We make ice cream machines and sell them through dealers to shopping centres, cinemas and leisure parks.
Our dealers ask for an ice cream vending robot kiosk that sells soft-serve in a cup with no staff beside it.

1. We expect to build 300 a year. Aim at a factory cost of 6,000 US dollars, with at most 10,000 dollars of tooling for the whole kiosk.
2. The customer orders on a screen and pays by coin or note; keep a place for a card reader. He watches his cup being filled and takes it between 700 and 1,150 mm above the floor.
3. A portion is 140 g at about -6 °C with air added at 30 to 50% of the mix's volume, with a choice of three sauces and three dry toppings. It is ready within 30 s of payment, and 40 can be sold in an hour.
4. One filling lasts for 100 portions of mix and 150 cups. Our paper cup is 90 mm over the rim, 84 below it, 70 at the base and 60 high; nested cups add 8 mm each. A full cup weighs up to 0.3 kg.
5. It stands within 1,000 mm width, 1,200 mm depth and 2,450 mm height. Without its sign it rolls through an opening 1,000 wide and 2,150 high. It weighs under 400 kg and stays put once parked.
6. It runs indoors at up to 32 °C, from 220 V single phase, on at most 2,000 W.
7. Everything that touches the mix comes apart for daily washing without tools. Spills stay inside.
8. The public can't reach moving drives. Nothing closes on a hand with more than 100 N, and the cup's holder bears 100 N of downward push. IEC 60335-2-75 applies.
9. Our shop and its suppliers cover sheet metal, welding, machining, casting, moulding, extrusion, printing, coating and electronics.

# The design

**What the brief comes down to**

Cooling sets the hourly rate. At 200 kJ/kg a portion needs 0.14 x 200 = 28 kJ, or 311 W at one every 90 s. The mechanical loads are small, except for the beater and a hand's 100 N on the cup holder. Three hundred a year and 10,000 dollars of tooling rule out moulds and dies for the large pieces.

**Getting the cup from station to station**

1. *Two straight axes.* Cup, ice cream, sauce and topping stations lie in one line, 341 mm from first to last. A six-axis arm would also reach them, but would take a large share of the 6,000 dollars. A carriage with 500 mm travel and a 160 mm lift is enough.

2. *Travel by belt.* A lead-8 screw would need 2,250 rpm for 300 mm/s. A 24-tooth, 3 mm belt pulley moves 72 mm a turn and needs 250 rpm. Allowing 4 kg at 3 m/s² and 10 N of friction, the drive needs 22 N. Half of the motor's 1.2 N m on 11.5 mm gives about 50 N.

3. *Lift by screw.* The slider, holder and cup weigh about 1 kg, so 10 N, against 60 N from the lead-8 screw motor. At the pickup opening the slider rests on its lower buffer, which takes the hand's 100 N.

4. *Rails for the hand, not the cup.* 100 N acts 122 mm in front of the travel rail: 12.2 N m, or about 810 N across its 15 mm width. The rail is rated 6.37 kN. The aluminium cup arm sees 119 MPa at its upper fixing hole, against a yield of about 276. The tightest joint is the column's foot: the load acts 152 mm in front of its front edge and the two M4 screws stand 4 mm behind it, so each is pulled with 1.9 kN. At the ring's front edge every lever grows by 52 mm: 184 MPa in the arm, 2.55 kN on each screw.

**Freezing and drawing**

5. *A horizontal cylinder, mouth to the front.* A vertical one would bring its beater out through the hopper. Here the beater slides out forward and its drive stays behind. The stainless barrel has a 96 mm bore, a 3 mm wall and 16 turns of copper tube.

6. *Beater drive.* A 0.75 kW motor gives 5.1 N m; through a 10:1 worm reducer at 82% that is 42 N m at 140 rpm. Freezing stops at 35 N m. The shaft's keyed end has a core of about 21 mm and sees 23 MPa at 42 N m. The reducer's output bearings carry the shaft, and its nose runs in the acetal head.

7. *Cooling.* The beater puts in up to 35 x 14.66 = 513 W. With 311 W for the mix that makes 824 W, against the condensing unit's 1,050 W at -10 °C. The rest is for hopper and losses. Ice cream at -6 °C leaves only 4 °C to the refrigerant, and the steel wall takes 824 x 0.003 / (15 x 0.072) = 2.3 of them. So it has to boil colder, where the unit gives less; its output there, in air of 32 °C, has to be worked out, and unit or coil enlarged if it falls short.

8. *An aerating pump in the hopper.* Gravity feed is cheaper but doesn't control the air. The gear pump moves 2.5 ml a turn, so 8.3 ml/s at 200 rpm. Its jet passes about 6 ml/s of mix, which leaves 2.3 ml/s of air, 39% of the mix's volume. At 1.5 bar it needs 0.06 N m of its motor's 0.18. The hopper opens straight down into the cylinder, so there are no mix hoses to wash.

9. *A piston valve.* The 25 mm acetal piston pushes the spout empty as it shuts. At 2 bar it sees 98 N plus ring friction; its actuator gives 300 N.

10. *The head's fastening.* 2 bar inside the seal pushes with about 1.9 kN. Two hand nuts sit above the axis. Below it the studs stand 10 mm from the valve boss, where a 32 mm nut doesn't fit, so the two nuts there have necks 16 mm thick and 66 long, which carry the grip past the boss. The star nozzle hangs on two M4 thumb screws with heads only 3.5 mm high, as socket screws would need a key.

**150 cups under one roof**

11. *A three-place turret.* 150 nested cups make 1,252 mm, and only 887 mm lie between dropper and roof. Three tubes hold 56 each. Dragging two spare stacks takes about 0.2 N m of the turret motor's 1 N m. Four belt-linked scroll cams part the lowest cup from its stack.

**A customer's hand**

12. *A shutter that closes upward.* A worm motor drives it by rack and pinion at 94 mm/s. Its current limit holds the push to 46 N. A light curtain and a sensing edge stop it sooner. Unless it is shut, two relays cut the carriage, lift, turret, dropper, feeders and draw valve; the first one's four contacts leave none for the last two.

**Cabinet**

13. *Welded 40 x 40 x 2 steel tube with screwed 1.5 mm panels.* A folded shell saves tube but loses the open bays that service needs. Electrics sit low, the serving chamber and refrigeration at mid-height, supplies on top. The condensing unit could stand lower; at mid-height its pipes are about 0.6 m shorter, at the price of a higher centre of gravity. The side door's upper hinge sits at 1,790 mm, so that all 50 mm of its leaf are welded to the jamb; 40 mm higher only 10 would meet it, and the door could fall.

14. *Condenser air.* A foam baffle round the fins makes the fan draw through the right louvre. The louvre's 182 slots open 0.076 m².

15. *Castors.* On a level floor 400 kg puts about 100 kg on each castor. On an uneven one two diagonal castors can carry half the mass each, more than a 150 kg castor bears, and mass off the middle, as with the front door open, loads one of them still more. So each is rated for 300 kg: three quarters of 400, which allows for about 170 mm off the middle. The wheels are cast nylon, which bears more than polyurethane. The rear pair locks; with half of 320 kg on it and a friction of 0.2 it holds about 310 N from front or back. But a sideways push at the door, 0.86 m ahead of that pair, swings the kiosk round it at about 2 x 157 x 0.36 / 0.86 = 130 N. So the front pair must lock too; all four then hold about 420 N there.

**Wiring and hoses**

Mains gear sits in a closed steel box. Carriage and lift leads run in two cable chains, and the door's leads hang in a loop at the hinge. Sauce hoses drop through one hole in the upper deck.

**How the pieces are made**

- Frame: mild steel tube, sawn and drilled, with rivet nuts because 2 mm walls hold few threads.
- Panels, door, chamber, decks: laser and brake, so flat blanks and plain bends. Painted steel outside, stainless 304 near food.
- Sign and payment rims: rolled strip, so no drawing die.
- Head, cup ring, pump body: milled acetal. Carriage plates: milled aluminium.
- Shafts, pins, barrel cap, long-necked nuts: turned.
- Cams: printed PA12, since their scrolls would be slow to mill.
- Window: 6 mm polycarbonate, routed, as a laser chars it.
- Funnel bowl spun; evaporator and augers wound.
- Shutter guides and scraper blades: sawn from acetal profile, whose dies count toward the tooling.
- Bought: motors, reducer, rails, condensing unit, screen, cash devices, locks, castors, switchgear.

**Assembly**

1. Weld the frame, with the side door's hinges, and coat it; fit the castors.
2. Fit the electrical box.
3. Build the carriage in the chamber on a bench, then slide the chamber in.
4. Fit refrigeration, bulkhead, reducer and motor.
5. Fit cylinder, beater and head.
6. Fit cup unit, funnel, upper deck and feeders.
7. Set the hopper in sealant and weld its neck to the cylinder; lower in agitator and pump, then fit the valve actuator and the cup turret.
8. Hang the door, close the panels, mount the sign.

For service, the front door opens 95°, and a side door reaches hopper and sauces.

**Check against the brief**

1. Cost: not costed. Laser-cut sheet, sawn tube and the two-axis carrier serve it; no piece needs a mould. Cost and the profile dies have to be quoted before release.
2. Payment: met, coin and note acceptors. Reader place: met, an opening of 190 x 125 mm under a blank of 240 x 175 mm. View: met; the cup's rim fills at 1,028 to 1,053 mm, seen from above over the hatch frame's 1,061. Pickup: met, opening 805 to 1,027 mm.
3. Air 39%: to be tested. Temperature and 40 an hour: not shown until the condensing unit's output is worked out. 30 s: to be tested; movements take about 11 s at full speed, which leaves 19 for ramps, filling, sauce and topping. The pump needs 127 / 6 = 21 s to replace a portion, so the draw has to run partly on pressure stored in the cylinder. Three sauces and toppings: met, three pumps and three feeders.
4. Mix: to be tested; the hopper holds about 16 L up to 25 mm below its rim, 100 portions take 12.7 L and the cylinder's first filling up to 1.9 L. The 1.4 L left is 13 mm of depth; if the strainer leaves more, it has to reach lower. Cups: met, 168. Payload 0.3 kg: met, 3 N of the lift's 60.
5. Size: met; 948 wide and 1,044 deep with the brake pedals turned out, 2,200 high. Opening: met, 1,952 high without the sign. Mass: met; 320 kg by design. Parking: missed; with only the rear pair locked, a sideways push of about 130 N at the door swings the kiosk. The front castors need the same brakes.
6. Power: to be tested; the loads add up to about 2,000 W with all at their peak, which leaves no slack, so the controller must keep the peaks apart. 32 °C: to be tested.
7. Washing without tools: missed; hopper and cylinder are welded together, and set screws hold the agitator's and pump's shafts, which need couplings that part by hand. The head comes off with four hand nuts and the star nozzle with two thumb screws. At 2 bar each upper nut holds 1.9 x 52 / 88 / 2 = 0.56 kN, which takes about 0.2 x 560 x 0.008 = 0.9 N m; a hand gives about 2 N m on 32 mm. The seal's squeeze comes on top, so whether hand force seals the head at 2 bar has to be tested. Spills: met in the chamber, which is a welded tray with a drain; missed on the upper deck, which has no rim round hopper and bottles. It needs one, with collars round the open holes inside it. But the hopper's casing stands 2 mm from the deck's left edge, where it is filled through the side door, and a rim there wouldn't catch what runs down the casing. Whether the hopper moves or a gutter lies over the side rail has to be worked out. Sealant under the casing keeps spills out of the foam there.
8. Moving drives: to be tested; with the shutter open, its switch cuts carriage, lift, turret, dropper, feeders and draw valve. Closing force: to be tested; the current limit sets 46 N. 100 N on the holder: missed at the ring's front edge; arm and rails bear it, but the column's two M4 screws are tightened to 2 N m, about 2 / (0.2 x 0.004) = 2,500 N each against 2,550 N. The column needs a deeper foot, with its screws farther back. IEC 60335-2-75: to be tested.

Weak spots that stay open:
- The hopper can't come off without cutting its neck weld. Does the buyer accept that it and the cylinder are washed in place? If not, the neck needs a joint that opens by hand.
- Neither carrier axis has an encoder or brake; with the shutter open, a sideways push moves the carriage, which then homes again.
- The screen lies 1,417 to 1,727 mm up, too high for a seated customer. Must it serve one? Then it moves down.

The model below still lacks the front castors' brakes, the upper deck's rim and collars, the column's deeper foot, the shafts' hand couplings, and a way to catch what runs down the hopper's casing on its filling side. No kiosk may be built for sale without them.

design.py (build123d, millimetres) builds the pieces and their assembly, and ends with product, the parts list, where each made piece names the folder of its shop programs. Its other words: bodies: what moves as one, the first standing still; joins: how the copies of a body hold; joints: a tree, each at 0 in the pose drawn; stops: copies that meet at the end of a range; loops: pins that close a linkage; couples: gears, screws, belts and cables; cables: drawn only; order: each copy with the way it comes from, and how far; show: about six seconds of the product at work; along: threaded on before the wire is fixed; carries: the load of its use; yearly: how many are made in a year; spec: the ratings, loads, sizes and flows of such a product; drives: what moves each axis; tools: tool points with their payload; unit: two parts of one bought reducer or screw. Part 1 of 7:

FILE: design.py
"""Soft-serve vending kiosk with a two-axis cup carrier."""
import math
from contextlib import contextmanager

from build123d import *


UP, DOWN, FRONT, BACK, LEFT, RIGHT = (0, 0, 1), (0, 0, -1), (0, -1, 0), (0, 1, 0), (-1, 0, 0), (1, 0, 0)
CUT = Mode.SUBTRACT
CLEAR = {3: 3.4, 4: 4.5, 5: 5.5, 6: 6.6, 8: 9}  # clearance holes by thread
CLINCH = {4: 5.4, 5: 6.4}  # holes for self-clinching nuts, which carry the threads in thin sheet
RIVET_NUTS = {4: (6.1, 7, 8.7, 4.5), 5: (7.1, 8, 9.8, 5.5)}  # hole, head, length as set and thread of the rivet nuts in tube walls

# Cabinet. y = 0 is the door's face.
HALF, HEIGHT, SKIN, PANEL_R = 440, 1949.5, 1.5, 3
BASE_Z, BASE_T = 100, 3
FOOT_Z, TOP_Z = BASE_Z + BASE_T, HEIGHT - SKIN
TUBE, TUBE_WALL = 40, 2  # frame tube
POST_X, POST_Y = HALF - SKIN - TUBE / 2, (123, 923)
REAR_Y, SEAM_Y = POST_Y[1] + TUBE / 2 + SKIN, sum(POST_Y) / 2
RAIL_Z = (123, 670, 1299, 1928)
RAIL_HOLES = (-330, -100, 100, 330)  # M5 in the top and front of each cross rail
WALL_RAIL_Y, SHELF_RAIL_Y, DRIVE_RAIL_Y, SIGN_RAIL_Z = 445, 500, 680, 1850
PANEL_OFF, PANEL_Z = 10, (173, 620, 720, 1249, 1878)  # panel screws off the tube's middle, and their heights
PANEL_LOW, PANEL_HIGH, SEAM = 122, 1928, 2
JAMB_Y, JAMB_X, JAMB_TOP, JAMB_RETURN = (45, 111), (-399, 350), 1815.5, 15
LIP_Y, LIP_X, LIP_H = -15, (-438, 393), 30
CASTOR_X, CASTOR_Y = 358, (125, 860)
LOUVRE_Y, LOUVRE_Z, LOUVRE_W, LOUVRE_H = 737, 930, 320, 465
LOUVRE_SLOT, LOUVRE_PITCH, LOUVRE_COUNT = (8, 52), (11, 64), (26, 7)
PULL_Y, PULL_Z = 560, 712
GLAND_X, GLAND_Z = -300, 220  # mains entry
GASKET_W, GASKET_T = 12, 10  # sponge, squeezed by 30% under the door's edge
SILL_TOP, PAD_T = 150, 8
SIDE_DOOR_Y, SIDE_RIB_Z, SIDE_RIB_L = (JAMB_Y[1] + SEAM, POST_Y[1] - SEAM / 2), (1340, 1880), 720  # the left wall's door to the hopper
SIDE_HINGE_Z, SIDE_HINGE_T, SIDE_SWING, SIDE_LOCK, SIDE_LOCK_D = (1400, 1790), 5, 180, (872, 1620), 22  # both leaves lie wholly on the jamb

# Sign
SIGN_LOW, SIGN_EAVE, SIGN_SLOPE, SIGN_ARCH, SIGN_CORNER = 1826.5, 2064, 24.5, 1000, 25
SIGN_FRONT, SIGN_BACK, SIGN_FACE_T = -5, POST_Y[0] - TUBE / 2, 5
SIGN_STAY_X, SIGN_STAY_Z, SIGN_STAY_HOLES = (-407.5, 382.5), 1980, [(14, 10), (14, 60)]
SIGN_LIGHTS, SIGN_HOLE_D, RISER_X = (1889, 2040), 14, 372  # the leads rise in the gaps beside the chamber
SIGN_SPACERS = [(-88, 52), (181, 52)]
DRIPS = [(-436, 2041), (-415, 2039), (-399, 2001), (-375, 1986), (-348, 2009), (-336, 2050), (-316, 2062), (-293, 2047), (-269, 2035),
         (-242, 2054), (-210, 2082), (-186, 2058), (-165, 2024), (-147, 2065), (-127, 2107), (-96, 2101), (-56, 2079), (-25, 2092),
         (3, 2099), (42, 2084), (74, 2107), (105, 2120), (129, 2088), (141, 2028), (164, 2009), (192, 2035), (212, 2062), (239, 2043),
         (271, 2026), (302, 2047), (330, 2060), (349, 2030), (363, 2000), (389, 2036), (414, 2052), (436, 2046)]
EMBLEM = [(262, 2135, 20), (275, 2155, 27), (305, 2172, 28), (330, 2145, 27), (310, 2120, 35)]  # x, z, radius

# Door. x counts from the door's middle.
DOOR_X, DOOR_W, DOOR_D, DOOR_Z = -36, 808, 38, (143, 1808)
DOOR_H, DOOR_MID = DOOR_Z[1] - DOOR_Z[0], sum(DOOR_Z) / 2
HINGE_X, HINGE_Y, HINGE_FLANGE, DOOR_SWING, HINGE_BOSS_L, GUSSET_T = -388, 18, 36, 95, 20, 4  # the flange swings 2.9 clear of the jamb
STAY_LUG, STAY_EARTH = (100, 34, 8), (-40, 7)
DOOR_LUG, SILL_LUG = (HINGE_X + 200, SKIN + STAY_LUG[1] / 2), (-100, JAMB_Y[0] + TUBE / 2)  # the stay's two pins
WINDOW_Z, WINDOW_W, WINDOW_H, WINDOW_R, NEON_W = 1017, 640, 620, 28, 15
SCREEN_X, SCREEN_Z, SCREEN_W, SCREEN_H, SCREEN_D = -41, 1572, 545, 310, 40
VESA = 100  # VESA 100 face
RIB_Z, RIB_HOLES, RIB_D = (690, 1344, 1390, 1754), (-300, -130, 130, 300), 20
PANE_Y, PANE_T, PANE_W = SKIN + RIB_D, 6, 680
STILE_X, STILE_HOLES, CLAMP_W = 330.5, (830, 970, 1110, 1250), 19  # the pane is clamped on all four sides
NEON_LEAD = ((NEON_W - WINDOW_W) / 2, 790)  # it passes through the pane
HATCH_Z, HATCH_FRAME, HATCH_TRIM, HATCH_OPENING = 916, (220, 290, 32), (184, 254, 14), (152, 222, 4)
PLATE_Y, SILL_Z = PANE_Y + PANE_T + 2, 770  # back of the hatch plate, and the top of its band
GUIDE_X, GUIDE_Z, GUIDE_L, GUIDE_T, GUIDE_PITCH = 102, HATCH_Z - 122, 490, 12, 215
SHUTTER_Y, SHUTTER_T, SHUTTER_W, SHUTTER_Z, SHUTTER_TRAVEL = PLATE_Y + 4, 4, 189.4, (797, 1025), 230  # it shuts 2 short of the opening's edge, so nothing shears
FRAME_T, FRAME_SCREW_Z = 15, 974
EDGE_H, EDGE_SCREWS, CURTAIN_SCREWS = 18, [(-60, 1050), (60, 1050)], (40, 200)  # sensing edge and light curtain
MODULE, TEETH, BACKLASH = 1.5, 20, 0.15  # hatch pinion and pump gears
PITCH_R = MODULE * TEETH / 2
RACK_Z, RACK_L, RACK_W, RACK_T, RACK_SCREWS = 464, 285, 20, 10, (724, 740)
PINION_X, PINION_Z = RACK_W / 2 - MODULE + PITCH_R, RACK_Z + 20
PINION_HUB, PINION_FACE, PINION_SCREW = 3, 11, 7  # from the motor's face
HATCH_MOTOR_Y, HATCH_FEET = SHUTTER_Y + SHUTTER_T + RACK_T + PINION_FACE, [(76, PINION_Z - 15), (76, PINION_Z + 15)]
GUARD, GUARD_EARS, MAGNET, MAGNET_SEAT, HATCH_GUARD = (13, 36, 16), (-12, 12), 6, 5.92, (-19.5, 528)  # magnetic guard switches
STOP_D, STOP_L = 12, 16
STOPS = [(60, SHUTTER_Z[0] - SHUTTER_TRAVEL - STOP_D / 2), (-(RACK_W + STOP_D) / 2 - 0.2, PINION_Z)]
PAY_Z, PAY_H, PAY_R, PAY_D = 465, 374, 22, 36
CASH_X, CASH_Z, COIN_HOLES, BILL_HOLES = 218, 533, (60, 124), (51, 118)
BILL_BODY, COIN_BOX, TRAY_Z = (85, 90, 104), (110, 86, 180), 280  # takes notes up to 78 wide
BLANK_Z, BLANK, BLANK_STUDS = 421, (240, 175), (216, 151)
EDGE_X = DOOR_W / 2 - 10
JUNCTION_X, JUNCTION_Z = -62, 501
LOOP_Z = 340  # both legs of the door's harness hang down to here before they turn
LEAD_D, LEAD_Z, EDGE_LEAD_X, PAY_LEAD_X = 4, 430, EDGE_X - 5, 7 - WINDOW_W / 2  # sheathed leads of two or three cores
LOCK_X, LOCK_Z, LOCK_PIVOT, LOCK_SCREWS = 354, 985, 48, 75

# Serving chamber
CHAMBER_X, CHAMBER_Y = (-397, 348), (52, 420)
WALL_Y = CHAMBER_Y[1] - 1
FLOOR_Z, DECK_Z = RAIL_Z[1] + TUBE / 2 + 2, RAIL_Z[2] + TUBE / 2 + 2  # top faces of the 2 mm floor and deck
PATH_Y, NOZZLE_X, DROP_X, SAUCE_X, TOPPING_X = 200, -54, -196, 70, 145  # the cup's path and its stations
FLOOR_LIP, DRAIN, DRAIN_D, DRAIN_L = 18, (260, 200), 16, 40  # floor and liner are one welded tray
CAN, CAN_MOUTH, DRIP_PAN = (110, 150, 250), (0, 30), (-45, 195)

# X stage
X_RANGE, X_RAIL_Y, X_RAIL_L, BED_T = (-240, 260), 322, 600, 8
X_MID, BED_Z = NOZZLE_X + sum(X_RANGE) / 2, FLOOR_Z + BED_T
BELT_Y, X_MOTOR_X, IDLER_X, BELT_R, BELT_T, BELT_W, X_LEAD = 385, 306, -369, 11.1, 1.2, 9, 72
IDLER_WASHER = 2  # thick enough to bridge the tensioning slot
BED_SCREWS = [(-372, 350), (-120, 408), (100, 408), (310, 320), (60, 299)]
NEMA17 = 31  # hole square of the NEMA 17 face
RAIL_PITCH, RAIL_SEAT, BLOCK_H, BLOCK_HOLES = 40, 5.5, 16, 25  # miniature profile rail 15
BUFFER_D, BUFFER_H, BUFFER_CORE = 15, 22, 8

# Carriage and lift. x counts from the carriage's middle.
CARRIAGE_Z, CARRIAGE_W, CARRIAGE_Y, PLATE_T = BED_Z + BLOCK_H, 90, (287, BELT_Y - BELT_R), 8
X_BUFFERS = [(NOZZLE_X + end + side * (CARRIAGE_W + BUFFER_D) / 2, 303) for end, side in zip(X_RANGE, (-1, 1))]
COLUMN_Y, COLUMN_W, COLUMN_Z, COLUMN_SCREWS = 352, 66, (CARRIAGE_Z + PLATE_T, 1012), (-14, 14)
Z_RANGE, Z_RAIL_L, Z_RAIL_Z, SCREW_Y, Z_LEAD = (-30, 130), 240, 862, 318, 8
SLIDER_Z, SLIDER_W, SLIDER_D, SLIDER_H = 803, 52, 36.5, 40
SLIDER_Y = COLUMN_Y - BLOCK_H - SLIDER_D
Z_BUFFERS = [(24, SLIDER_Z + end + side * (SLIDER_H + BUFFER_D) / 2) for end, side in zip(Z_RANGE, (-1, 1))]
ARM_W, ARM_T, RISER_Y, ARM_SCREWS = 12, 8, 263, (SLIDER_Z - 13, SLIDER_Z - 1)  # bears a hand's 100 N on the ring
RING_Z, RING_T, RING_D, RING_BORE, RING_SCREWS = 888, 20, 104, 81, (5.5, 14.5)
BASKET_H, BASKET_WIRE, HOOP_DROP, CARRY_LIFT = 75, 5, 55, 50  # lifted so far, the basket passes over the waste box
FULL_LIFT = 105  # the valve shuts here, so the swirl stands 45 over the rim and passes 13 under the sauce nozzles
BASKET_LEGS = [(Rot(0, 0, turn) * Pos((RING_D + RING_BORE) / 4, 0)).position for turn in (0, 180, 270)]
FACE_Z, FACE_W, FACE_H, FACE_T, FIGURE_W, COVER_SCREWS = 1028, 180, 94, 5, 140, (-26, 26)
RING_STUD = Rot(0, 0, 230) * Pos(RING_D / 2, 0, RING_T / 2)
VANE_X, VANE_L, VANE_SCREWS = (-32, -18), 90, [(-21.5, -8), (-21.5, 8)]  # covers the lift's sensor at every height under CARRY_LIFT

# Cable chains of travel and lift
CHAIN_H, CHAIN_W, CHAIN_R, CHAIN_MOUTH, CHAIN_SCREWS, CHAIN_L = 15, 22, 28, 26, [(0, -5), (0, 5)], (400, 220)
CHAIN_OFF, ANGLE_SCREWS, STRAP_Z, Z_CHAIN_TOP = 18, [(-9, 21), (9, 21)], 928, 1020
CHAIN_Y, CHAIN_SPACER, CHAIN_POSTS = COLUMN_Y + PLATE_T + CHAIN_OFF, 30, [(x, 406) for x in (-320, -160, 0)]
CHAIN_Z = BED_Z + CHAIN_SPACER + 3

# Cups, dropper and turret
CUP_RIM, CUP_NECK, CUP_BASE, CUP_H, CUP_LIP, CUP_PITCH = 90, 84, 70, 60, 3, 8
CUP_DECK_Z, DROPPER_Z, CUP_PLATE_T = 1082, 1033, 3  # undersides
CAM_OFF, CAM_R, CAM_Z, CAM_SHELF, CAM_BELT_R = 42, 16.5, 1042, 19, 9.2
CAM_BORE, CAM_PILOT, TENSIONER_Y = 8, 6, 58.2  # the tensioner takes up the last 6 of the belt's 402
DROPPER_POSTS, DROPPER_W, DROPPER_L = [(-12, -60), (12, -60), (-56, 60), (56, 60)], 126, 136
TURRET_R, TURRET_SKEW, TURRET_Z = 70, -7, (1108, 1580)
TURRET_X, TURRET_Y = DROP_X - TURRET_R * math.cos(math.radians(TURRET_SKEW)), PATH_Y - TURRET_R * math.sin(math.radians(TURRET_SKEW))
STEADY_Z, STEADY_REACH = 1605, 185  # upper turret bearing
INDEX_R, INDEX_SLOT = 124, 6  # the slot's edge stops the motor 1.4 degrees early, about as far as it coasts
COLLAR_H, COLLAR_HOLE, COLLAR_SLIT, COLLAR_TURN = 19, (5.5, -40), (10, 14), -30
LEG_X, LEG_Y = -294, 94
CUP_TAB, FUNNEL_TAB = [(-320, 1104), (-260, 1104)], [(125, 1130), (165, 1130)]  # screws in the back wall

# Freezer. Its origin is the middle of the cylinder's mouth.
FREEZER_Y, FREEZER_Z = 256, 1195
BARREL_D, BARREL_WALL, BARREL_L, FLANGE_T = 102, 3, 346, 12
BORE_R, SPIGOT_L, CAP_T, CAP_BOSS, PROBE_R = BARREL_D / 2 - BARREL_WALL, 4, 12, (50, 14), 42
INLET_Y, INLET_TOP, NECK_D, NECK_BORE = 326, 82, 24, 16  # the hopper drains straight into the cylinder
COIL_D, COIL_PITCH, COIL_TURNS, COIL_START = 9.5, 15, 16, 70  # only where the blades scrape
COPPER_WALL = 1
SHELL_Y, SHELL_L, SHELL_R = COIL_START + 7, 196, 78  # the cylinder behind it is taped once the hopper's neck is welded
TAPE_T, FRONT_TAPE_T, FACE_TAPE_T = 10, 14, 5  # foam tape on coil and neck, beside the head's guard switch, and on end faces
COIL_R = (BARREL_D + COIL_D) / 2 + 0.05
TIE_RODS, BULKHEAD_T = (104, 144), 6
GEAR_Y = DRIVE_RAIL_Y - TUBE / 2 - FREEZER_Y  # the reducer's face
GEAR_MID, GEAR_CENTRES, GEAR_INPUT, GEAR_RATIO = 46, 50, 80, 10  # worm reducer size 50
GEAR_HOLES, GEAR_PILOT = 85 / math.sqrt(2), 70  # four M8 on a circle of 85, round the centring spigot
SHAFT_D, SHAFT_END_D, SHAFT_L, NOSE_D, NOSE_L, KEY_W, KEY_DEPTH, KEYWAY_L = 30, 25, GEAR_Y + 66, 14, 12, 8, 4, 60
SHAFT_FIT_D, KEYWAY_W = SHAFT_END_D - 0.06, KEY_W + 0.07  # 25 e8 in the reducer's H8 bore and 8 D10 on its h9 key, so that the beater slides by hand
SPIDER_D, SPIDER_T, SPIDER_Y = 76, 5, (14, 58, 326)
BEATER_FLOAT, SEAL_SQUEEZE = 1, 1.5  # the beater's end play, and its seal's squeeze with the beater against the head
FLIGHT_D, FLIGHT_PITCH, FLIGHT_TURNS = 8, 50, 1
BAR_D, BAR_R, BAR_L, BLADE_ROCK = 12, 32, SPIDER_Y[2] - SPIDER_Y[1] - SPIDER_T, 12
# The blade rocks on its bar: the ice cream presses its edge on the wall, and its tail keeps it near there
BLADE = [(-4, -9.5), (6, -9.5), (12, -14), (13.5, -10), (9, -4), (9, 12), (7.3, 27.5), (6.8, 27.3), (1, 9.5), (-4, 9.5)]
HEAD_T, HEAD_CORNER, HEAD_PILOT = 30, 16, 2 * BORE_R - 0.3
HEAD = [(-84, 56), (-84, 0), (-44, -75), (44, -75), (84, 0), (84, 56), (0, 64)]
BOSS_W, BOSS_Z, BOSS_D, BOSS_R = 64, (-75, 36), 92, 6
VALVE_Y, VALVE_D, VALVE_LIFT, VALVE_MOUTH = PATH_Y - FREEZER_Y, 25, 32, 28
MOUTH_SLOPE, MOUTH_R = 20, 1  # both ends of the valve's bore have a lead-in for the O-rings to ISO 3601-2, with rounded edges
SPOUT_MOUTH = 27  # the lower lead-in ends below the seat of the shut piston's ring
PORT_D, PORT_Z, PORT_SLOPE, HEAD_GUARD_X = 13, -98, 57, 72  # the piston's lower ring rests clear of the port, open or shut
GUTTER_W, GUTTER_DEPTH, GUTTER_Z = 10, 8, (-43.5, -35)  # leads from the cylinder's floor into the port, so that it drains empty
GROOVE_R, GROOVE_W, GROOVE_DEPTH = 53.5, 4, 2.4  # for an O-ring 104 x 3
HEAD_NUTS, NECK_NUTS, NOSE_SCREWS = [(-63, 36), (63, 36)], [(-42, -52), (42, -52)], [(-60, 100), (60, 100)]
NUT_AF, NUT_H, NUT_NECK = 32, 18, (16, BOSS_D - HEAD_T + 4)  # the neck carries the lower nuts' grip past the valve boss
PISTON_Z, PISTON_L, PISTON_RINGS, PIN_Z = -119.5, 212, (5.5, 60), 85  # shut, it has pushed the spout empty
SPOUT_D, SPOUT_Z, SPOUT_SCREW, SPOUT_RIB_D = 60, -120, 23, 24
STAR, STAR_POINTS = (12, 6.5), 6
NOSE_X, NOSE_Z, NOSE_SIDE_SCREWS = (-88, 152), (-97, 123), [(66, 39), (118, 74)]

# Hopper, 20 litres, with the mix pump in it
CASING, TUB, OUTLET = (502, 302, 206), (448, 248, 180), (90, -88)
HOPPER_X, HOPPER_Y = NOZZLE_X - OUTLET[0], FREEZER_Y + INLET_Y - OUTLET[1]
FOAM_T, HOPPER_FEET = 25, [(x, side * (CASING[1] / 2 + 14)) for side in (-1, 1) for x in (-40, 40)]
COOLER = [(270, -65), (-190, -65), (-190, -10), (190, -10), (190, 45), (-190, 45), (-190, 100), (270, 100)]
COOLER_D, COOLER_R, COOLER_HOLES = 8, 21, [(165, HOPPER_Y + y) for _, y in (COOLER[0], COOLER[-1])]
PUMP, PUMP_GEAR_T, PUMP_SCREW_OFF, PORT_OFF, PUMP_RISE = (104, 84, 19), 9, 45, 12, 25  # it stands so far above the tub's floor
PUMP_POCKET, PUMP_COVER_T, PUMP_GROOVE_R = PUMP_GEAR_T + 0.1, 10, 36  # the groove takes an O-ring 69 x 3
PUMP_SHAFT_D, PUMP_FLAT, PUMP_FLAT_L, PUMP_PLATE_T = 8, 3, 11, 3
PUMP_POST_L = TUB[2] + 1 - PUMP_RISE - PUMP_COVER_T - PUMP[2]
FEED_L, FEED_RING, FEED_GROOVE, AIR_PIPE_L = 52, 37, (12.8, 2.7), 165  # the groove takes an O-ring 12.5 x 2
MIX_JET = 2  # in the screw-in strainer; it drops 0.06 bar at 6 ml/s, which draws air through the needle valve

# Toppings and sauces
FEEDER_PITCH, FEEDER, CANISTER_Y, CANISTER_D, CANISTER_H, SEAT_DEPTH, WELL_D = 85, (80, 150, 50), 80, 70, 260, 8, 60
FEEDER_X = [TOPPING_X + k * FEEDER_PITCH for k in (-1, 0, 1)]
FEEDER_SCREWS, AUGER_BORE, AUGER_MOTOR_Y = [(-30, 32), (30, 32)], 25, 361
AUGER_WIRE, AUGER_R, AUGER_PITCH, AUGER_TURNS = 3, 10, 16, 7.1
CHUTE_D, CHUTE_L, CHUTE_LEAN, CHUTE_SCREWS = 30, 150, 20, (-132, 132)
FUNNEL_Z, SLEEVE_D, SLEEVE_H = 1110, 96, 79
NOZZLE_D, NOZZLE_L, SAUCE_NOZZLES = 5, 20, [(SAUCE_X - TOPPING_X, y) for y in (-12, 0, 12)]
BOWL = [(28, 0), (34, 0), (56, 16), (65, 32), (69, 47)]  # inside of the funnel
BOWL_RADII = [10, 30, 30]
WASTE_X, WASTE_Y, WASTE, WASTE_RIM, WASTE_SCREWS = 130, 197, (140, 115, 159), 8, [(-38, 98), (-38, 137)]
SAUCE_PUMP_X, SAUCE_PUMP_Y, BOTTLE_X, BOTTLE_Y, BOTTLE_PITCH, BOTTLE_D = 215, 470, -210, 440, 100, 90
HOSE_HOLE, LAMP_X, LAMP_Y = (315, 150), 60, 140
SERVICE_X, SERVICE_Y, SERVICE_HOLES, STOP_BUTTON = 150, 95, (170, 110), (130, 95)  # service panel

# Refrigeration and electrics
COOLING_X, COOLING_Y, BAFFLE_LAP = 170, 713, 5
COOLING_VALVES, VALVE_FEET = [(-92, 640), (-92, 790)], [(-9, 0), (9, 0)]  # one for the cylinder, one for the hopper
ACCUMULATOR, SUCTION_VALVES = (-180, 860), [(-160, 720), (-205, 720)]  # the cylinder's check valve, and the hopper's pressure regulator
ELECTRIC_Y = WALL_RAIL_Y - TUBE / 2 - 2  # front of the electrical plate
BOX_W, BOX_H, BOX_D, BOX_Z, BOX_LUG = 660, 410, 170, 415, 24  # the closed box round all switchgear
BOX_FRONT, BOX_FLOOR = ELECTRIC_Y - BOX_D, BOX_Z - BOX_H / 2
BOX_GLANDS, MAIN_SWITCH = [(x, 290) for x in (-230, -150, -70, 160, 240)], (-290, 260)
UNITS = {  # width, height, depth, and each copy's x and z on the plate
    "Breaker": (36, 84, 70, [(-285, 330)]),
    "Branch breaker": (36, 84, 70, [(-245, 330), (-205, 330)]),
    "Inverter breaker": (36, 84, 70, [(-165, 330)]),
    "Earth block": (72, 50, 35, [(-270, 430)]),
    "Fuse block": (60, 50, 45, [(120, 430)]),
    "Hatch relay": (60, 50, 60, [(210, 430), (280, 430)]),
    "Contactor": (45, 78, 82, [(-120, 330), (-65, 330)]),
    "Inverter": (85, 142, 115, [(15, 330)]),
    "Controller": (150, 90, 75, [(-60, 540)]),
    "Screen computer": (140, 100, 32, [(-230, 540)]),
    "Stepper driver": (34, 100, 76, [(230, 540), (285, 540)]),
    "Door junction": (60, 50, 30, []),
}
SUPPLY_X, SUPPLY_Z, EARTH = 190, 320, (-200, 430)
BOARD_X, BOARD_Z, BOARD, BOARD_HOLES = 115, 540, (160, 100), [(x, y) for x in (-75, 0, 75) for y in (-45, 45)]
BOARD_INLET, BOARD_INPUTS = (0, -34), [(-50, -34), (50, -34)]  # middles of the board's sockets
BOARD_OUTPUTS = [(start + x, 34) for start in (-72, 6) for x in (*range(0, 54, 9), 66.5)]
SENSOR_T, SENSOR_EYE = 7, 14

# Sizes of bought units: castor, gear motor, worm motor, beater motor, condensing unit, power supply, travel motor, pulley
CASTOR_D = 70  # wheel diameter
CASTOR_W = 34  # tread width
CASTOR_H = 100  # total height, floor to plate top
CASTOR_PL = 77  # plate length
CASTOR_PW = 67  # plate width
CASTOR_PT = 4  # plate thickness
CASTOR_HX = 61.5  # bolt holes apart, along the plate's length
CASTOR_HY = 51.5  # bolt holes apart, along its width
CASTOR_HOLE = 6.6  # bolt hole
CASTOR_OFF = 24  # axle behind the swivel axis
CASTOR_HUB = 42  # hub length, between the fork's legs
CASTOR_AXLE = 8  # axle bolt
CASTOR_T = 4  # fork sheet thickness
CASTOR_RACE = 56  # diameter of the swivel bearing
CASTOR_RH = 9  # height of the swivel bearing

GEARED_D = 37  # gearbox diameter
GEARED_GEARS, PUMP_GEARS = 26.5, 22  # gearbox length, and that of the faster pump motor
GEARED_CAN = 34.5  # motor diameter
GEARED_CAN_L = 30.8  # motor length behind the gearbox
GEARED_OFF = 7  # shaft from the gearbox's middle
GEARED_SHAFT = 6  # shaft diameter
GEARED_FLAT = 5.5  # shaft over its flat
GEARED_SHAFT_L = 21  # shaft's end from the front
GEARED_FLAT_L = 12  # length of the flat
GEARED_BOSS = 12  # boss round the shaft, diameter
GEARED_BOSS_H = 6  # boss height
GEARED_RING = 31  # circle of the six M3 threads, diameter

WORM_BOX_L = 58  # gearbox length
WORM_BOX_W = 40  # gearbox width
WORM_BOX_H = 33  # gearbox height
WORM_END = 18  # from the shaft to the gearbox's far end
WORM_MOTOR = 31.5  # motor diameter
WORM_MOTOR_L = 52  # motor length
WORM_SHAFT = 8  # output shaft's diameter
WORM_OUT = 15  # shaft beyond the mounting face
WORM_FLAT = 7  # shaft across its flat
WORM_FLAT_L = 12  # length of the flat
WORM_BOSS = 13  # diameter of the bush round the shaft
WORM_BOSS_H = 1  # height of that bush
WORM_HX = 48  # fixing holes, along the gearbox
WORM_HY = 30  # fixing holes, across
WORM_SCREW = 4  # fixing thread, metric coarse
WORM_DEEP = 6  # depth of the thread
WORM_HOLES = [(WORM_END + (a * WORM_HX - WORM_BOX_L) / 2, b * WORM_HY / 2, 0) for a in (-1, 1) for b in (-1, 1)]

BUTTON_D = 22  # threaded body in the hole
BUTTON_COLLAR = 29.5  # collar diameter
BUTTON_COLLAR_H = 11  # collar height
BUTTON_HEAD = 40  # mushroom head diameter
BUTTON_HEAD_H = 19  # head height
BUTTON_RISE = 39  # head's top above the panel
BUTTON_TRAVEL = 5  # travel to the latch
BUTTON_PANEL = 2  # panel thickness that it is drawn for
BUTTON_MAX_PANEL = 5  # thickest panel
BUTTON_NUT = 29  # fixing ring diameter
BUTTON_NUT_H = 6  # fixing ring height
BUTTON_DEEP = 47  # depth behind the panel's front
BUTTON_BLOCK_W = 10  # width of one contact block
BUTTON_BLOCK_L = 38  # length of the contact blocks
BUTTON_BLOCKS = 2  # contact blocks side by side
BUTTON_SCREW = 5.5  # head of a terminal screw, turned from behind

DRIVE_P = 120  # flange diameter
DRIVE_LA = 12  # flange thickness
DRIVE_BOLTS = 100  # bolt circle M, four holes at 45 degrees
DRIVE_HOLE = 6  # thread of the holes in B14, clear hole in B5
DRIVE_N = 80  # spigot diameter j6
DRIVE_T = 3  # spigot height
DRIVE_NECK = 120  # diameter behind the flange
DRIVE_D = 19  # shaft diameter
DRIVE_E = 40  # shaft length from the flange's face
DRIVE_F = 6  # key width
DRIVE_GA = 21.5  # shaft's underside to the key's top
DRIVE_KEY = 30  # key length
DRIVE_TAP = 6  # centre thread in the shaft's end
DRIVE_AC = 156  # housing diameter over the fins
DRIVE_LB = 237  # length behind the flange's face
DRIVE_AD = 124  # axis to the top of the terminal box
DRIVE_BOX = 98  # terminal box width and length

COOLING_W = 380  # frame width, across the air
COOLING_D = 450  # frame depth, along the air
COOLING_H = 310  # height
COOLING_HX = 350  # between the mounting holes across the air
COOLING_HY = 390  # between the mounting holes along the air
COOLING_HOLE = 8.5  # mounting hole
COOLING_FINS = 300  # width of the fins' face
COOLING_INSET = 8  # that face behind the frame's end
COOLING_TRAY = 20  # height of the tray that it stands on
COOLING_FAN = 254  # fan diameter
COOLING_POT_A = 225  # compressor pot across the air
COOLING_POT_B = 175  # compressor pot along the air
COOLING_POT_H = 210  # compressor pot's height
COOLING_SUCTION = 9.5  # suction tube
COOLING_LIQUID = 6.4  # liquid tube

SUPPLY_L = 215  # length
SUPPLY_W = 115  # width
SUPPLY_H = 30  # height
SUPPLY_HOLES = [[-75.0, -25.0], [-75.0, 25.0], [75.0, -25.0], [75.0, 25.0]]  # threaded holes in the base, x and y
SUPPLY_THREAD = 4  # their thread
SUPPLY_SCREW_IN = 4  # how deep a screw may enter the base
SUPPLY_ENDS = 9  # screw terminals
SUPPLY_PITCH = 9.5  # terminals, centre to centre
SUPPLY_STEP = 17  # length of the terminals' end
SUPPLY_VENTS = [14, 12]  # ventilation holes along and across
SUPPLY_VENT_X = 26.5  # middle of the ventilation holes
SUPPLY_FAN = [60]  # fan diameter; none if it cools by itself

TRAVEL_S = 56.4  # side of the square flange
TRAVEL_L = 56  # body length behind the flange's face
TRAVEL_P = 47.14  # pitch of the four screw holes
TRAVEL_HOLE = 5.1  # screw hole: thread's diameter (NEMA 8 to 17, tapped) or through hole (23, 34)
TRAVEL_DEEP = 5  # depth of the screw hole
TRAVEL_PILOT = 38.1  # centring boss's diameter
TRAVEL_PH = 1.6  # centring boss's height
TRAVEL_D = 8  # shaft diameter
TRAVEL_SL = 21  # shaft's length from the flange's face
TRAVEL_FLAT = 7.5  # from the flat, or the keyway's floor, to the shaft's far side; equal to D if round
TRAVEL_CUT = 8  # width of the flat or keyway
TRAVEL_CL = 15  # length of the flat or keyway from the shaft's end
TRAVEL_FRONT = 5  # front end cap's thickness
TRAVEL_REAR = 14  # rear end cap's thickness
TRAVEL_CH = 4  # chamfer of the four corners
TRAVEL_HEAD = 4.8  # room cut in the corners for screw heads, radius; 0 if the holes are tapped
TRAVEL_WIRE = 1.5  # lead's outer diameter

PULLEY_TEETH = 24  # teeth
PULLEY_OD = 22.16  # diameter over the teeth
PULLEY_DEPTH = 1.28  # groove depth
PULLEY_TOP = 2  # groove width at the mouth
PULLEY_BOT = 1.84  # groove width at the bottom
PULLEY_ROUND = 0.88  # groove corner radius
PULLEY_FACE = 10.3  # width between the flanges
PULLEY_FD = 26  # flange diameter
PULLEY_FT = 1.2  # flange thickness
PULLEY_HUB = 16  # hub diameter
PULLEY_HUBL = 7.5  # hub length
PULLEY_L = 20.2  # length overall
PULLEY_BORE = 8  # bore, H8
PULLEY_KEYW = 0  # keyway width, 0 if none
PULLEY_KEYH = 0  # keyway depth in the hub, 0 if none
PULLEY_SCREW = 4  # set screw thread
PULLEY_SCREWL = 3  # set screw length
PULLEY_SOCKET = 2  # hexagon key across flats


# ---------------------------------------------------------------- features used throughout

def on(point, z_dir, x_dir=None):
    return Location(Plane(point, x_dir=x_dir, z_dir=z_dir))


def facing(y):
    """The sketch plane at that y, with x to the right and z up."""
    return Plane.XZ.offset(-y)


def corners(w, h, u=0, v=0):
    return [(u + a * w / 2, v + b * h / 2) for a in (-1, 1) for b in (-1, 1)]


def at_x(x, points):
    return [(x, y, z) for y, z in points]


def at_y(y, points):
    return [(x, y, z) for x, z in points]


def at_z(z, points):
    return [(x, y, z) for x, y in points]


def block(x0, x1, y0, y1, z0, z1, mode=Mode.ADD):
    with Locations((x0, y0, z0)):
        Box(x1 - x0, y1 - y0, z1 - z0, align=Align.MIN, mode=mode)


def rod(d, way, length, points, mode=Mode.ADD):
    with Locations(*[on(p, way) for p in points]):
        Cylinder(d / 2, length, align=(Align.CENTER, Align.CENTER, Align.MIN), mode=mode)


def drill(d, way, depth, points):
    rod(d, way, depth, points, CUT)


def lead_in(d, way, points, slope=45):
    """A cone, that wide at the face, with its wall at that slope to the axis."""
    with Locations(*[on(p, way) for p in points]):
        Cone(d / 2, 0, d / 2 / math.tan(math.radians(slope)), align=(Align.CENTER, Align.CENTER, Align.MIN), mode=CUT)


def countersink(thread, way, depth, points):
    """Clearance hole and seat for an ISO 10642 head."""
    drill(CLEAR[thread], way, depth, points)
    lead_in(2.24 * thread, way, points)


def rivet_seat(thread, way, points):
    """Hole in a tube's wall, countersunk so that the rivet nut's small head lies flush."""
    hole, head, *_ = RIVET_NUTS[thread]
    drill(hole, way, TUBE_WALL, points)
    lead_in(head, way, points)


def field(u0, u1, v0, v1, r=0, mode=Mode.ADD):
    """A rectangle in the current sketch, by its edges."""
    frame_of(u1 - u0, v1 - v0, r, ((u0 + u1) / 2, (v0 + v1) / 2), mode)


def frame_of(w, h, r=0, at=(0, 0), mode=Mode.ADD):
    """A rectangle in the current sketch, by its middle."""
    with Locations(at):
        RectangleRounded(w, h, r, mode=mode) if r else Rectangle(w, h, mode=mode)


def discs(d, points, mode=Mode.ADD):
    with Locations(*points):
        Circle(d / 2, mode=mode)


def holes(d, points):
    discs(d, points, CUT)


def turned(profile):
    """Revolves a closed (radius, z) profile about z."""
    with BuildSketch(Plane.XZ, mode=Mode.PRIVATE) as section:
        Polygon(*profile, align=None)
    revolve(section.sketch, Axis.Z)


def strip(plane, points, t, radii=None):
    """Section of a bent sheet. The metal lies left of the line; inside radii are one thickness unless given."""
    line = [Vector(p) for p in points]
    ways = [(b - a).normalized() for a, b in zip(line, line[1:])]
    sides = [Vector(-w.Y, w.X) for w in ways]
    mitres = [sides[0], *[(a + b) / (1 + a.dot(b)) for a, b in zip(sides, sides[1:])], sides[-1]]
    other = [p + m * t for p, m in zip(line, mitres)]
    with BuildSketch(plane, mode=Mode.PRIVATE) as section:
        Polygon(*line, *other[::-1], align=None)
        for k, r in enumerate(radii or [t] * (len(line) - 2), 1):
            outside = ways[k - 1].cross(ways[k]).Z > 0
            for corner, radius in ((line[k], r + t * outside), (other[k], r + t * (not outside))):
                fillet(section.vertices().sort_by_distance(corner)[0], radius)
    return section.sketch


def hoop(plane, w, h, t, r):
    """Section of a strip bent round a rectangle, with its seam in the middle of the lower side."""
    return strip(plane, [(0.3, -h / 2), (w / 2, -h / 2), (w / 2, h / 2), (-w / 2, h / 2), (-w / 2, -h / 2), (-0.3, -h / 2)], t, [r] * 4)


def pan(plane, w, h, depth, t, turns=(0, 90, 180, 270), r=None):
    """A sheet on the plane with flanges folded up; each is named by its direction from the middle."""
    relief = (r or t) + t + 0.5
    with BuildPart(mode=Mode.PRIVATE) as tray:
        block(relief - w / 2, w / 2 - relief, relief - h / 2, h / 2 - relief, 0, t)
        for turn in turns:
            out, along = (h / 2, w / 2) if turn % 180 else (w / 2, h / 2)
            extrude(strip(Plane.XZ.rotated((0, 0, turn)), [(0, 0), (out, 0), (out, depth)], t, [r or t]), amount=along - relief, both=True)
    add(plane.location * tray.part)


def box_tube(plane, w, h, wall, length):
    with BuildSketch(plane, mode=Mode.PRIVATE) as section:
        RectangleRounded(w, h, 2 * wall)
        RectangleRounded(w - 2 * wall, h - 2 * wall, wall, mode=CUT)
    extrude(section.sketch, amount=length / 2, both=True)


def round_tube(d, wall, length):
    with BuildPart() as tube:
        with BuildSketch():
            Circle(d / 2)
            Circle(d / 2 - wall, mode=CUT)
        extrude(amount=length)
    return tube.part


def wound(d, wall, radius, pitch, turns):
    """Rod or tube on a right-hand helix about z that starts on +x, in tangent arcs of about 60 degrees."""
    count = round(6 * turns)
    share = turns / count
    stations = [Plane(Rot(0, 0, 360 * share * k) * Pos(radius, 0, pitch * share * k)) for k in range(-1, count + 2)]
    arcs = [Edge.make_tangent_arc(a.origin, a.y_dir * 2 * radius * math.tan(math.pi * share) + (0, 0, pitch * share), b.origin) for a, b in zip(stations, stations[1:])]
    spare = d / 2 / arcs[0].length
    path = Wire([arcs[0].trim(1 - spare, 1), *arcs[1:-1], arcs[-1].trim(0, spare)])
    with BuildSketch(Plane(path @ 0, z_dir=path % 0), mode=Mode.PRIVATE) as section:
        Circle(d / 2)
        if wall:
            Circle(d / 2 - wall, mode=CUT)
    sweep(section.sketch, path)
    with Locations(stations[1].location * Pos(0, -d / 2), stations[-2].location * Pos(0, d / 2)):
        Box(1.5 * d, d - 0.2, 1.5 * d, mode=CUT)


def gear_section():
    """Involute teeth of 20 degrees, one of them on +x."""
    pressure = math.radians(20)
    base, root, tip = PITCH_R * math.cos(pressure), PITCH_R - 1.25 * MODULE, PITCH_R + MODULE

    def flank(r, tooth, side):
        lean = math.acos(min(base / r, 1))
        half = (math.pi * MODULE / 2 - BACKLASH) / (2 * PITCH_R) + math.tan(pressure) - pressure - math.tan(lean) + lean
        angle = 2 * math.pi * tooth / TEETH + side * half
        return r * math.cos(angle), r * math.sin(angle)

    with BuildSketch(mode=Mode.PRIVATE) as section:
        with BuildLine():
            for k in range(TEETH):
                Polyline(flank(base, k - 1, 1), flank(root, k - 1, 1), flank(root, k, -1), flank(base, k, -1))
                ThreePointArc(*[flank(r, k, -1) for r in (base, PITCH_R, tip)])
                Line(flank(tip, k, -1), flank(tip, k, 1))
                ThreePointArc(*[flank(r, k, 1) for r in (tip, PITCH_R, base)])
        make_face()
    return section.sketch


def motor_holes(place):
    """Three of the gear motor's six M3 threads."""
    return [(place * Pos(0, -GEARED_OFF) * Rot(0, 0, turn) * Pos(GEARED_RING / 2, 0)).position for turn in (30, 150, 270)]


def motor_seat(place, t):
    """Holes for a gear motor's boss and screws in a wall of thickness t."""
    way = Plane(place).z_dir
    drill(GEARED_BOSS + 0.3, way, t, [place.position])
    drill(CLEAR[3], way, t, motor_holes(place))


def rail_holes(length):
    count = length // RAIL_PITCH
    return [(k - (count - 1) / 2) * RAIL_PITCH for k in range(count)]


# Origins of the sub-assemblies and the faces of the gear motors
DOOR, CARRIER = Pos(DOOR_X, 0, 0), Pos(NOZZLE_X, 0, 0)
FREEZER, HOPPER = Pos(NOZZLE_X, FREEZER_Y, FREEZER_Z), Pos(HOPPER_X, HOPPER_Y, DECK_Z)
DROPPER, TURRET = Pos(DROP_X, PATH_Y, 0), Pos(TURRET_X, TURRET_Y, 0) * Rot(0, 0, TURRET_SKEW)
HATCH_MOTOR = on((PINION_X, HATCH_MOTOR_Y, PINION_Z), FRONT, UP)
DROPPER_MOTOR = Pos(CAM_OFF, -CAM_OFF, 0) * Rot(0, 0, 45)
TURRET_MOTOR = TURRET * Rot(0, 0, -150)
AUGER_MOTORS = [on((k * FEEDER_PITCH, 0, FEEDER[2] / 2), FRONT, LEFT) for k in (-1, 0, 1)]
PUMP_AXIS = on((OUTLET[0] - PITCH_R, OUTLET[1] + PORT_OFF, PUMP_PLATE_T), DOWN, RIGHT)
PUMP_MOTOR = PUMP_AXIS * Rot(0, 0, 13 * 360 / TEETH)  # its gearbox lies away from the air pipe
STIR_MOTOR = on((0, 35, 3), DOWN, RIGHT)
CHAIN_ANGLES = [Pos(0, COLUMN_Y + PLATE_T, CHAIN_Z + 2 * CHAIN_R - 2), on((FIGURE_W / 2, RISER_Y + ARM_T - CHAIN_H + 2 * CHAIN_R - 2, Z_CHAIN_TOP), BACK, UP)]
ANGLE_HOLES = [[(angle * Pos(x, 0, z)).position for x, z in ANGLE_SCREWS] for angle in CHAIN_ANGLES]


# ---------------------------------------------------------------- cabinet

CASTORS = [(side * CASTOR_X, y) for y in CASTOR_Y for side in (-1, 1)]
CASTOR_BOLTS = [p for x, y in CASTORS for p in corners(CASTOR_HY, CASTOR_HX, x, y)]
PIVOT = (DOOR_X + HINGE_X, HINGE_Y)
HINGE_SCREWS = [(-425, 60), (-425, 93), (-385, 93)]
FRONT_SCREWS = [(y, z) for y in (POST_Y[0] + PANEL_OFF, SEAM_Y - PANEL_OFF) for z in PANEL_Z[:1] + PANEL_Z[2:]]
LOWER_SCREWS = [(y, z) for y in (SEAM_Y + PANEL_OFF, POST_Y[1] - PANEL_OFF) for z in PANEL_Z[:2]]
UPPER_SCREWS = [(y, z) for y in (SEAM_Y + PANEL_OFF, POST_Y[1] - PANEL_OFF) for z in PANEL_Z[2:]]
LEFT_SCREWS = [(y, z) for y in (POST_Y[0] + PANEL_OFF, SEAM_Y - PANEL_OFF, POST_Y[1] - PANEL_OFF) for z in PANEL_Z[:4]]
BACK_SCREWS = [(POST_Y[1] + PANEL_OFF, z) for z in PANEL_Z[:1] + PANEL_Z[2:]]
WALL_SCREWS = {-1: LEFT_SCREWS + BACK_SCREWS, 1: FRONT_SCREWS + LOWER_SCREWS + UPPER_SCREWS + BACK_SCREWS}
OUTER_HOLES = RAIL_HOLES[::3]
ROOF_SCREWS = [(x, y) for x in OUTER_HOLES for y in POST_Y]
SIGN_SCREWS = [(x, z) for x in OUTER_HOLES for z in (SIGN_RAIL_Z, RAIL_Z[3])]
LOUVRE_SCREWS = corners(LOUVRE_W - 14, LOUVRE_H - 60)


def make_base_plate():
    with BuildPart() as plate:
        with BuildSketch():
            field(-HALF, HALF, JAMB_Y[0], REAR_Y, 3)
            field(-HALF, LIP_X[1] + 2, LIP_Y, JAMB_Y[1], 2)
            holes(CLEAR[6], CASTOR_BOLTS)
        extrude(amount=BASE_T)
    return plate.part


def make_castor_pad():  # carries a castor's load to the side rail
    with BuildPart() as pad:
        with BuildSketch():
            RectangleRounded(2 * (POST_X - CASTOR_X) - TUBE, 78, 3)
            holes(CLEAR[6], corners(CASTOR_HY, CASTOR_HX))
        extrude(amount=PAD_T)
    return pad.part


def make_post():
    with BuildPart() as post:
        box_tube(Plane.XY.offset((FOOT_Z + TOP_Z - 2) / 2), TUBE, TUBE, TUBE_WALL, TOP_Z - 2 - FOOT_Z)
        rivet_seat(4, LEFT, [(TUBE / 2, side * PANEL_OFF, z) for side in (-1, 1) for z in PANEL_Z])
    return post.part


def make_side_rail():
    with BuildPart() as rail:
        box_tube(Plane.XZ, TUBE, TUBE, TUBE_WALL, POST_Y[1] - POST_Y[0] - TUBE)
    return rail.part


def make_cross_rail():
    with BuildPart() as rail:
        box_tube(Plane.YZ, TUBE, TUBE, TUBE_WALL, 2 * POST_X - TUBE)
        rivet_seat(5, DOWN, [(x, 0, TUBE / 2) for x in RAIL_HOLES])
        rivet_seat(5, BACK, [(x, -TUBE / 2, 0) for x in RAIL_HOLES])
    return rail.part


def mullion(bay):
    length = RAIL_Z[bay + 1] - RAIL_Z[bay] - TUBE
    with BuildPart() as bar:
        box_tube(Plane.XY, TUBE, TUBE, TUBE_WALL, length)
        rivet_seat(4, LEFT, at_x(TUBE / 2, corners(2 * PANEL_OFF, length - 60)))
    return bar.part


def make_lower_mullion():
    return mullion(0)


def make_upper_mullion():
    return mullion(1)


def jamb(line):
    with BuildPart() as channel:
        extrude(strip(Plane.XY, line, SKIN, [PANEL_R] * 2), amount=JAMB_TOP - FOOT_Z, dir=UP)
    return channel.part


def make_left_jamb():
    return jamb([(-HALF, JAMB_Y[1]), (-HALF, JAMB_Y[0]), (JAMB_X[0], JAMB_Y[0]), (JAMB_X[0], JAMB_Y[0] + JAMB_RETURN)])


def make_right_jamb():
    return jamb([(JAMB_X[1], JAMB_Y[0] + JAMB_RETURN), (JAMB_X[1], JAMB_Y[0]), (HALF, JAMB_Y[0]), (HALF, JAMB_Y[1])])


def make_sill_rail():
    with BuildPart() as rail:
        box_tube(Plane.YZ, TUBE, TUBE, TUBE_WALL, JAMB_X[1] - JAMB_X[0])
    return rail.part


def make_jamb_cap():
    with BuildPart() as cap:
        with BuildSketch():
            field(-HALF, HALF, JAMB_Y[0], SIGN_BACK, 2)
            holes(CLINCH[5], HINGE_SCREWS)
        extrude(amount=3)
    return cap.part


def make_lip():
    with BuildPart() as lip:
        box_tube(Plane.YZ.offset(sum(LIP_X) / 2), JAMB_Y[0] - LIP_Y, LIP_H, 3, LIP_X[1] - LIP_X[0])
        drill(8.2, DOWN, 3, [(PIVOT[0], HINGE_Y - (JAMB_Y[0] + LIP_Y) / 2, LIP_H / 2)])
    return lip.part

def make_lip_cap():
    with BuildPart() as cap:
        with BuildSketch(Plane.YZ):
            RectangleRounded(JAMB_Y[0] - LIP_Y - 0.4, LIP_H - 0.4, 6)
        extrude(amount=1, both=True)
    return cap.part


def make_hinge_pin():
    with BuildPart() as pin:
        turned([(0, -3), (4, -3), (4, 0), (10, 0), (10, 7), (4.97, 7), (4.97, 23), (4, 24), (0, 24)])
    return pin.part


def make_hinge_plate():
    with BuildPart() as plate:
        with BuildSketch():
            field(-HALF, -372, HINGE_Y - 16, SIGN_BACK - 1, 6)
            holes(CLEAR[5], HINGE_SCREWS)
            holes(8.2, [PIVOT])
        extrude(amount=4)
    return plate.part


def make_front_side_panel():
    with BuildPart() as panel:
        with BuildSketch(Plane.YZ):
            field(JAMB_Y[1] + SEAM, SEAM_Y - SEAM / 2, PANEL_LOW, PANEL_HIGH, 2)
            holes(CLEAR[4], FRONT_SCREWS)
        extrude(amount=SKIN / 2, both=True)
    return panel.part


def make_lower_side_panel():
    with BuildPart() as panel:
        with BuildSketch(Plane.YZ):
            field(SEAM_Y + SEAM / 2, POST_Y[1] - SEAM / 2, PANEL_LOW, RAIL_Z[1] - SEAM / 2, 2)
            holes(CLEAR[4], LOWER_SCREWS)
        extrude(amount=SKIN / 2, both=True)
    return panel.part


def vented_panel(front, low, high, screw_holes):
    with BuildPart() as panel:
        with BuildSketch(Plane.YZ):
            field(front, POST_Y[1] - SEAM / 2, low, high, 2)
            frame_of(LOUVRE_W - 30, LOUVRE_H - 24, 3, (LOUVRE_Y, LOUVRE_Z), CUT)
            holes(CLEAR[4], screw_holes + [(LOUVRE_Y + y, LOUVRE_Z + z) for y, z in LOUVRE_SCREWS])
            frame_of(20, 26, 0, (PULL_Y, PULL_Z), CUT)
        extrude(amount=SKIN / 2, both=True)
    return panel.part


def make_upper_side_panel():
    return vented_panel(SEAM_Y + SEAM / 2, RAIL_Z[1] + SEAM / 2, PANEL_HIGH, UPPER_SCREWS)


def make_left_side_panel():
    return vented_panel(SIDE_DOOR_Y[0], PANEL_LOW, RAIL_Z[2] - SEAM / 2, LEFT_SCREWS)


def make_side_door():
    with BuildPart() as door:
        with BuildSketch(Plane.YZ):
            field(*SIDE_DOOR_Y, RAIL_Z[2] + SEAM / 2, PANEL_HIGH, 2)
            holes(SIDE_LOCK_D + 0.4, [SIDE_LOCK])
        extrude(amount=SKIN / 2, both=True)
    return door.part


def make_side_door_rib():
    with BuildPart() as rib:
        box_tube(Plane.XZ, RIB_D, RIB_D, 1.5, SIDE_RIB_L)
    return rib.part


def make_louvre():
    with BuildPart() as louvre:
        with BuildSketch(mode=Mode.PRIVATE) as blank:
            RectangleRounded(LOUVRE_W, LOUVRE_H, 3)
        slots = [Wire.make_rect(*LOUVRE_SLOT).moved(spot) for spot in GridLocations(*LOUVRE_PITCH, *LOUVRE_COUNT)]
        extrude(Plane.YZ.offset(-SKIN / 2) * Face(blank.wire(), slots), amount=SKIN, dir=RIGHT)
        drill(CLEAR[4], RIGHT, SKIN, at_x(-SKIN / 2, LOUVRE_SCREWS))
    return louvre.part


def make_back_panel():
    edge = POST_Y[1] + SEAM / 2
    with BuildPart() as panel:
        extrude(strip(Plane.XY.offset(FOOT_Z + 0.5), [(HALF, edge), (HALF, REAR_Y), (-HALF, REAR_Y), (-HALF, edge)], SKIN, [PANEL_R] * 2), amount=PANEL_HIGH - FOOT_Z - 0.5, dir=UP)
        with BuildSketch(facing(REAR_Y)):
            with Locations((0, 500), (0, 1780)):
                with GridLocations(130, 18, 4, 4):
                    SlotOverall(110, 7)
            discs(20.4, [(GLAND_X, GLAND_Z)])
        extrude(amount=SKIN, mode=CUT)
        drill(CLEAR[4], RIGHT, 2 * HALF, at_x(-HALF, BACK_SCREWS))
    return panel.part


def make_roof():
    with BuildPart() as roof:
        pan(Plane((0, (SIGN_BACK + REAR_Y) / 2, 0), x_dir=RIGHT, z_dir=DOWN), 2 * HALF, REAR_Y - SIGN_BACK, HEIGHT - PANEL_HIGH - SEAM, SKIN, (0, 180, 270))
        drill(CLEAR[5], DOWN, SKIN, at_z(0, ROOF_SCREWS))
    return roof.part


def make_side_gasket():
    with BuildPart() as gasket:
        Box(GASKET_W, GASKET_T, DOOR_H)
    return gasket.part


def make_cross_gasket():
    with BuildPart() as gasket:
        Box(JAMB_X[1] - JAMB_X[0], GASKET_T, GASKET_W)
    return gasket.part


# ---------------------------------------------------------------- sign

SIGN = [(HALF, SIGN_LOW), (HALF, SIGN_EAVE), (0, SIGN_EAVE + HALF * math.tan(math.radians(SIGN_SLOPE))), (-HALF, SIGN_EAVE), (-HALF, SIGN_LOW)]
FACE_SCREWS = [(x + u, SIGN_STAY_Z + v) for x in SIGN_STAY_X for u, v in SIGN_STAY_HOLES]  # from behind, over the roof
SIGN_RADII = [SIGN_CORNER, SIGN_CORNER, SIGN_ARCH, SIGN_CORNER, SIGN_CORNER]


def sign_outline(inset):
    with BuildSketch(mode=Mode.PRIVATE) as outline:
        Polygon(*SIGN, align=None)
        for (x, z), r in zip(SIGN, SIGN_RADII):
            fillet(outline.vertices().sort_by_distance((x, z, 0))[0], r)
        if inset:
            offset(amount=-inset)
    return outline.sketch


def make_sign_back():
    with BuildPart() as back:
        with BuildSketch(Plane.XZ):
            add(sign_outline(0))
            holes(CLEAR[5], SIGN_SCREWS)
            holes(CLEAR[4], FACE_SCREWS)
            holes(SIGN_HOLE_D, [(RISER_X, SIGN_LIGHTS[0])])
        extrude(amount=SKIN)
    return back.part


def make_sign_rim():
    with BuildPart() as rim:
        section = strip(Plane.XZ, [(0.3, SIGN_LOW), *SIGN, (-0.3, SIGN_LOW)], SKIN, [r - SKIN for r in SIGN_RADII])
        extrude(section, amount=SIGN_BACK - SKIN - SIGN_FRONT, dir=BACK)
    return rim.part


def make_sign_stay():
    depth = SIGN_BACK - SKIN - SIGN_FRONT - SIGN_FACE_T
    with BuildPart() as stay:
        extrude(strip(Plane.XY, [(25, depth), (0, depth), (0, 0), (25, 0)], SKIN), amount=80, both=True)
        drill(CLINCH[4], FRONT, SKIN, at_y(depth, SIGN_STAY_HOLES))
    return stay.part


def make_sign_face():
    with BuildPart() as face:
        with BuildSketch(Plane.XZ):
            add(sign_outline(SKIN + 1))
        extrude(amount=-SIGN_FACE_T)
    return face.part


def make_sign_crest():
    with BuildPart() as crest:
        with BuildSketch(Plane.XZ):
            with BuildLine():
                Spline(*DRIPS)
                Polyline(DRIPS[-1], (DRIPS[-1][0], 2250), (DRIPS[0][0], 2250), DRIPS[0])
            make_face()
            add(sign_outline(SKIN + 1), mode=Mode.INTERSECT)
            for x, z, r in EMBLEM:
                discs(2 * r, [(x, z)])
        extrude(amount=5, dir=FRONT)
    return crest.part


# ---------------------------------------------------------------- door

PANE_SCREWS = [[(x, z) for x in RIB_HOLES] for z in RIB_Z[:2]]
STILE_SCREWS = [(side * STILE_X, z) for side in (-1, 1) for z in STILE_HOLES]
GUIDE_SCREWS = [(side * GUIDE_X, GUIDE_Z + k * GUIDE_PITCH) for k in (-1, 0, 1) for side in (-1, 1)]
SCREEN_FEET = [(x, z) for x in RIB_HOLES[1:3] for z in RIB_Z[2:]]
JUNCTION_SCREWS = [(JUNCTION_X, JUNCTION_Z + side * (UNITS["Door junction"][1] / 2 + 7)) for side in (-1, 1)]
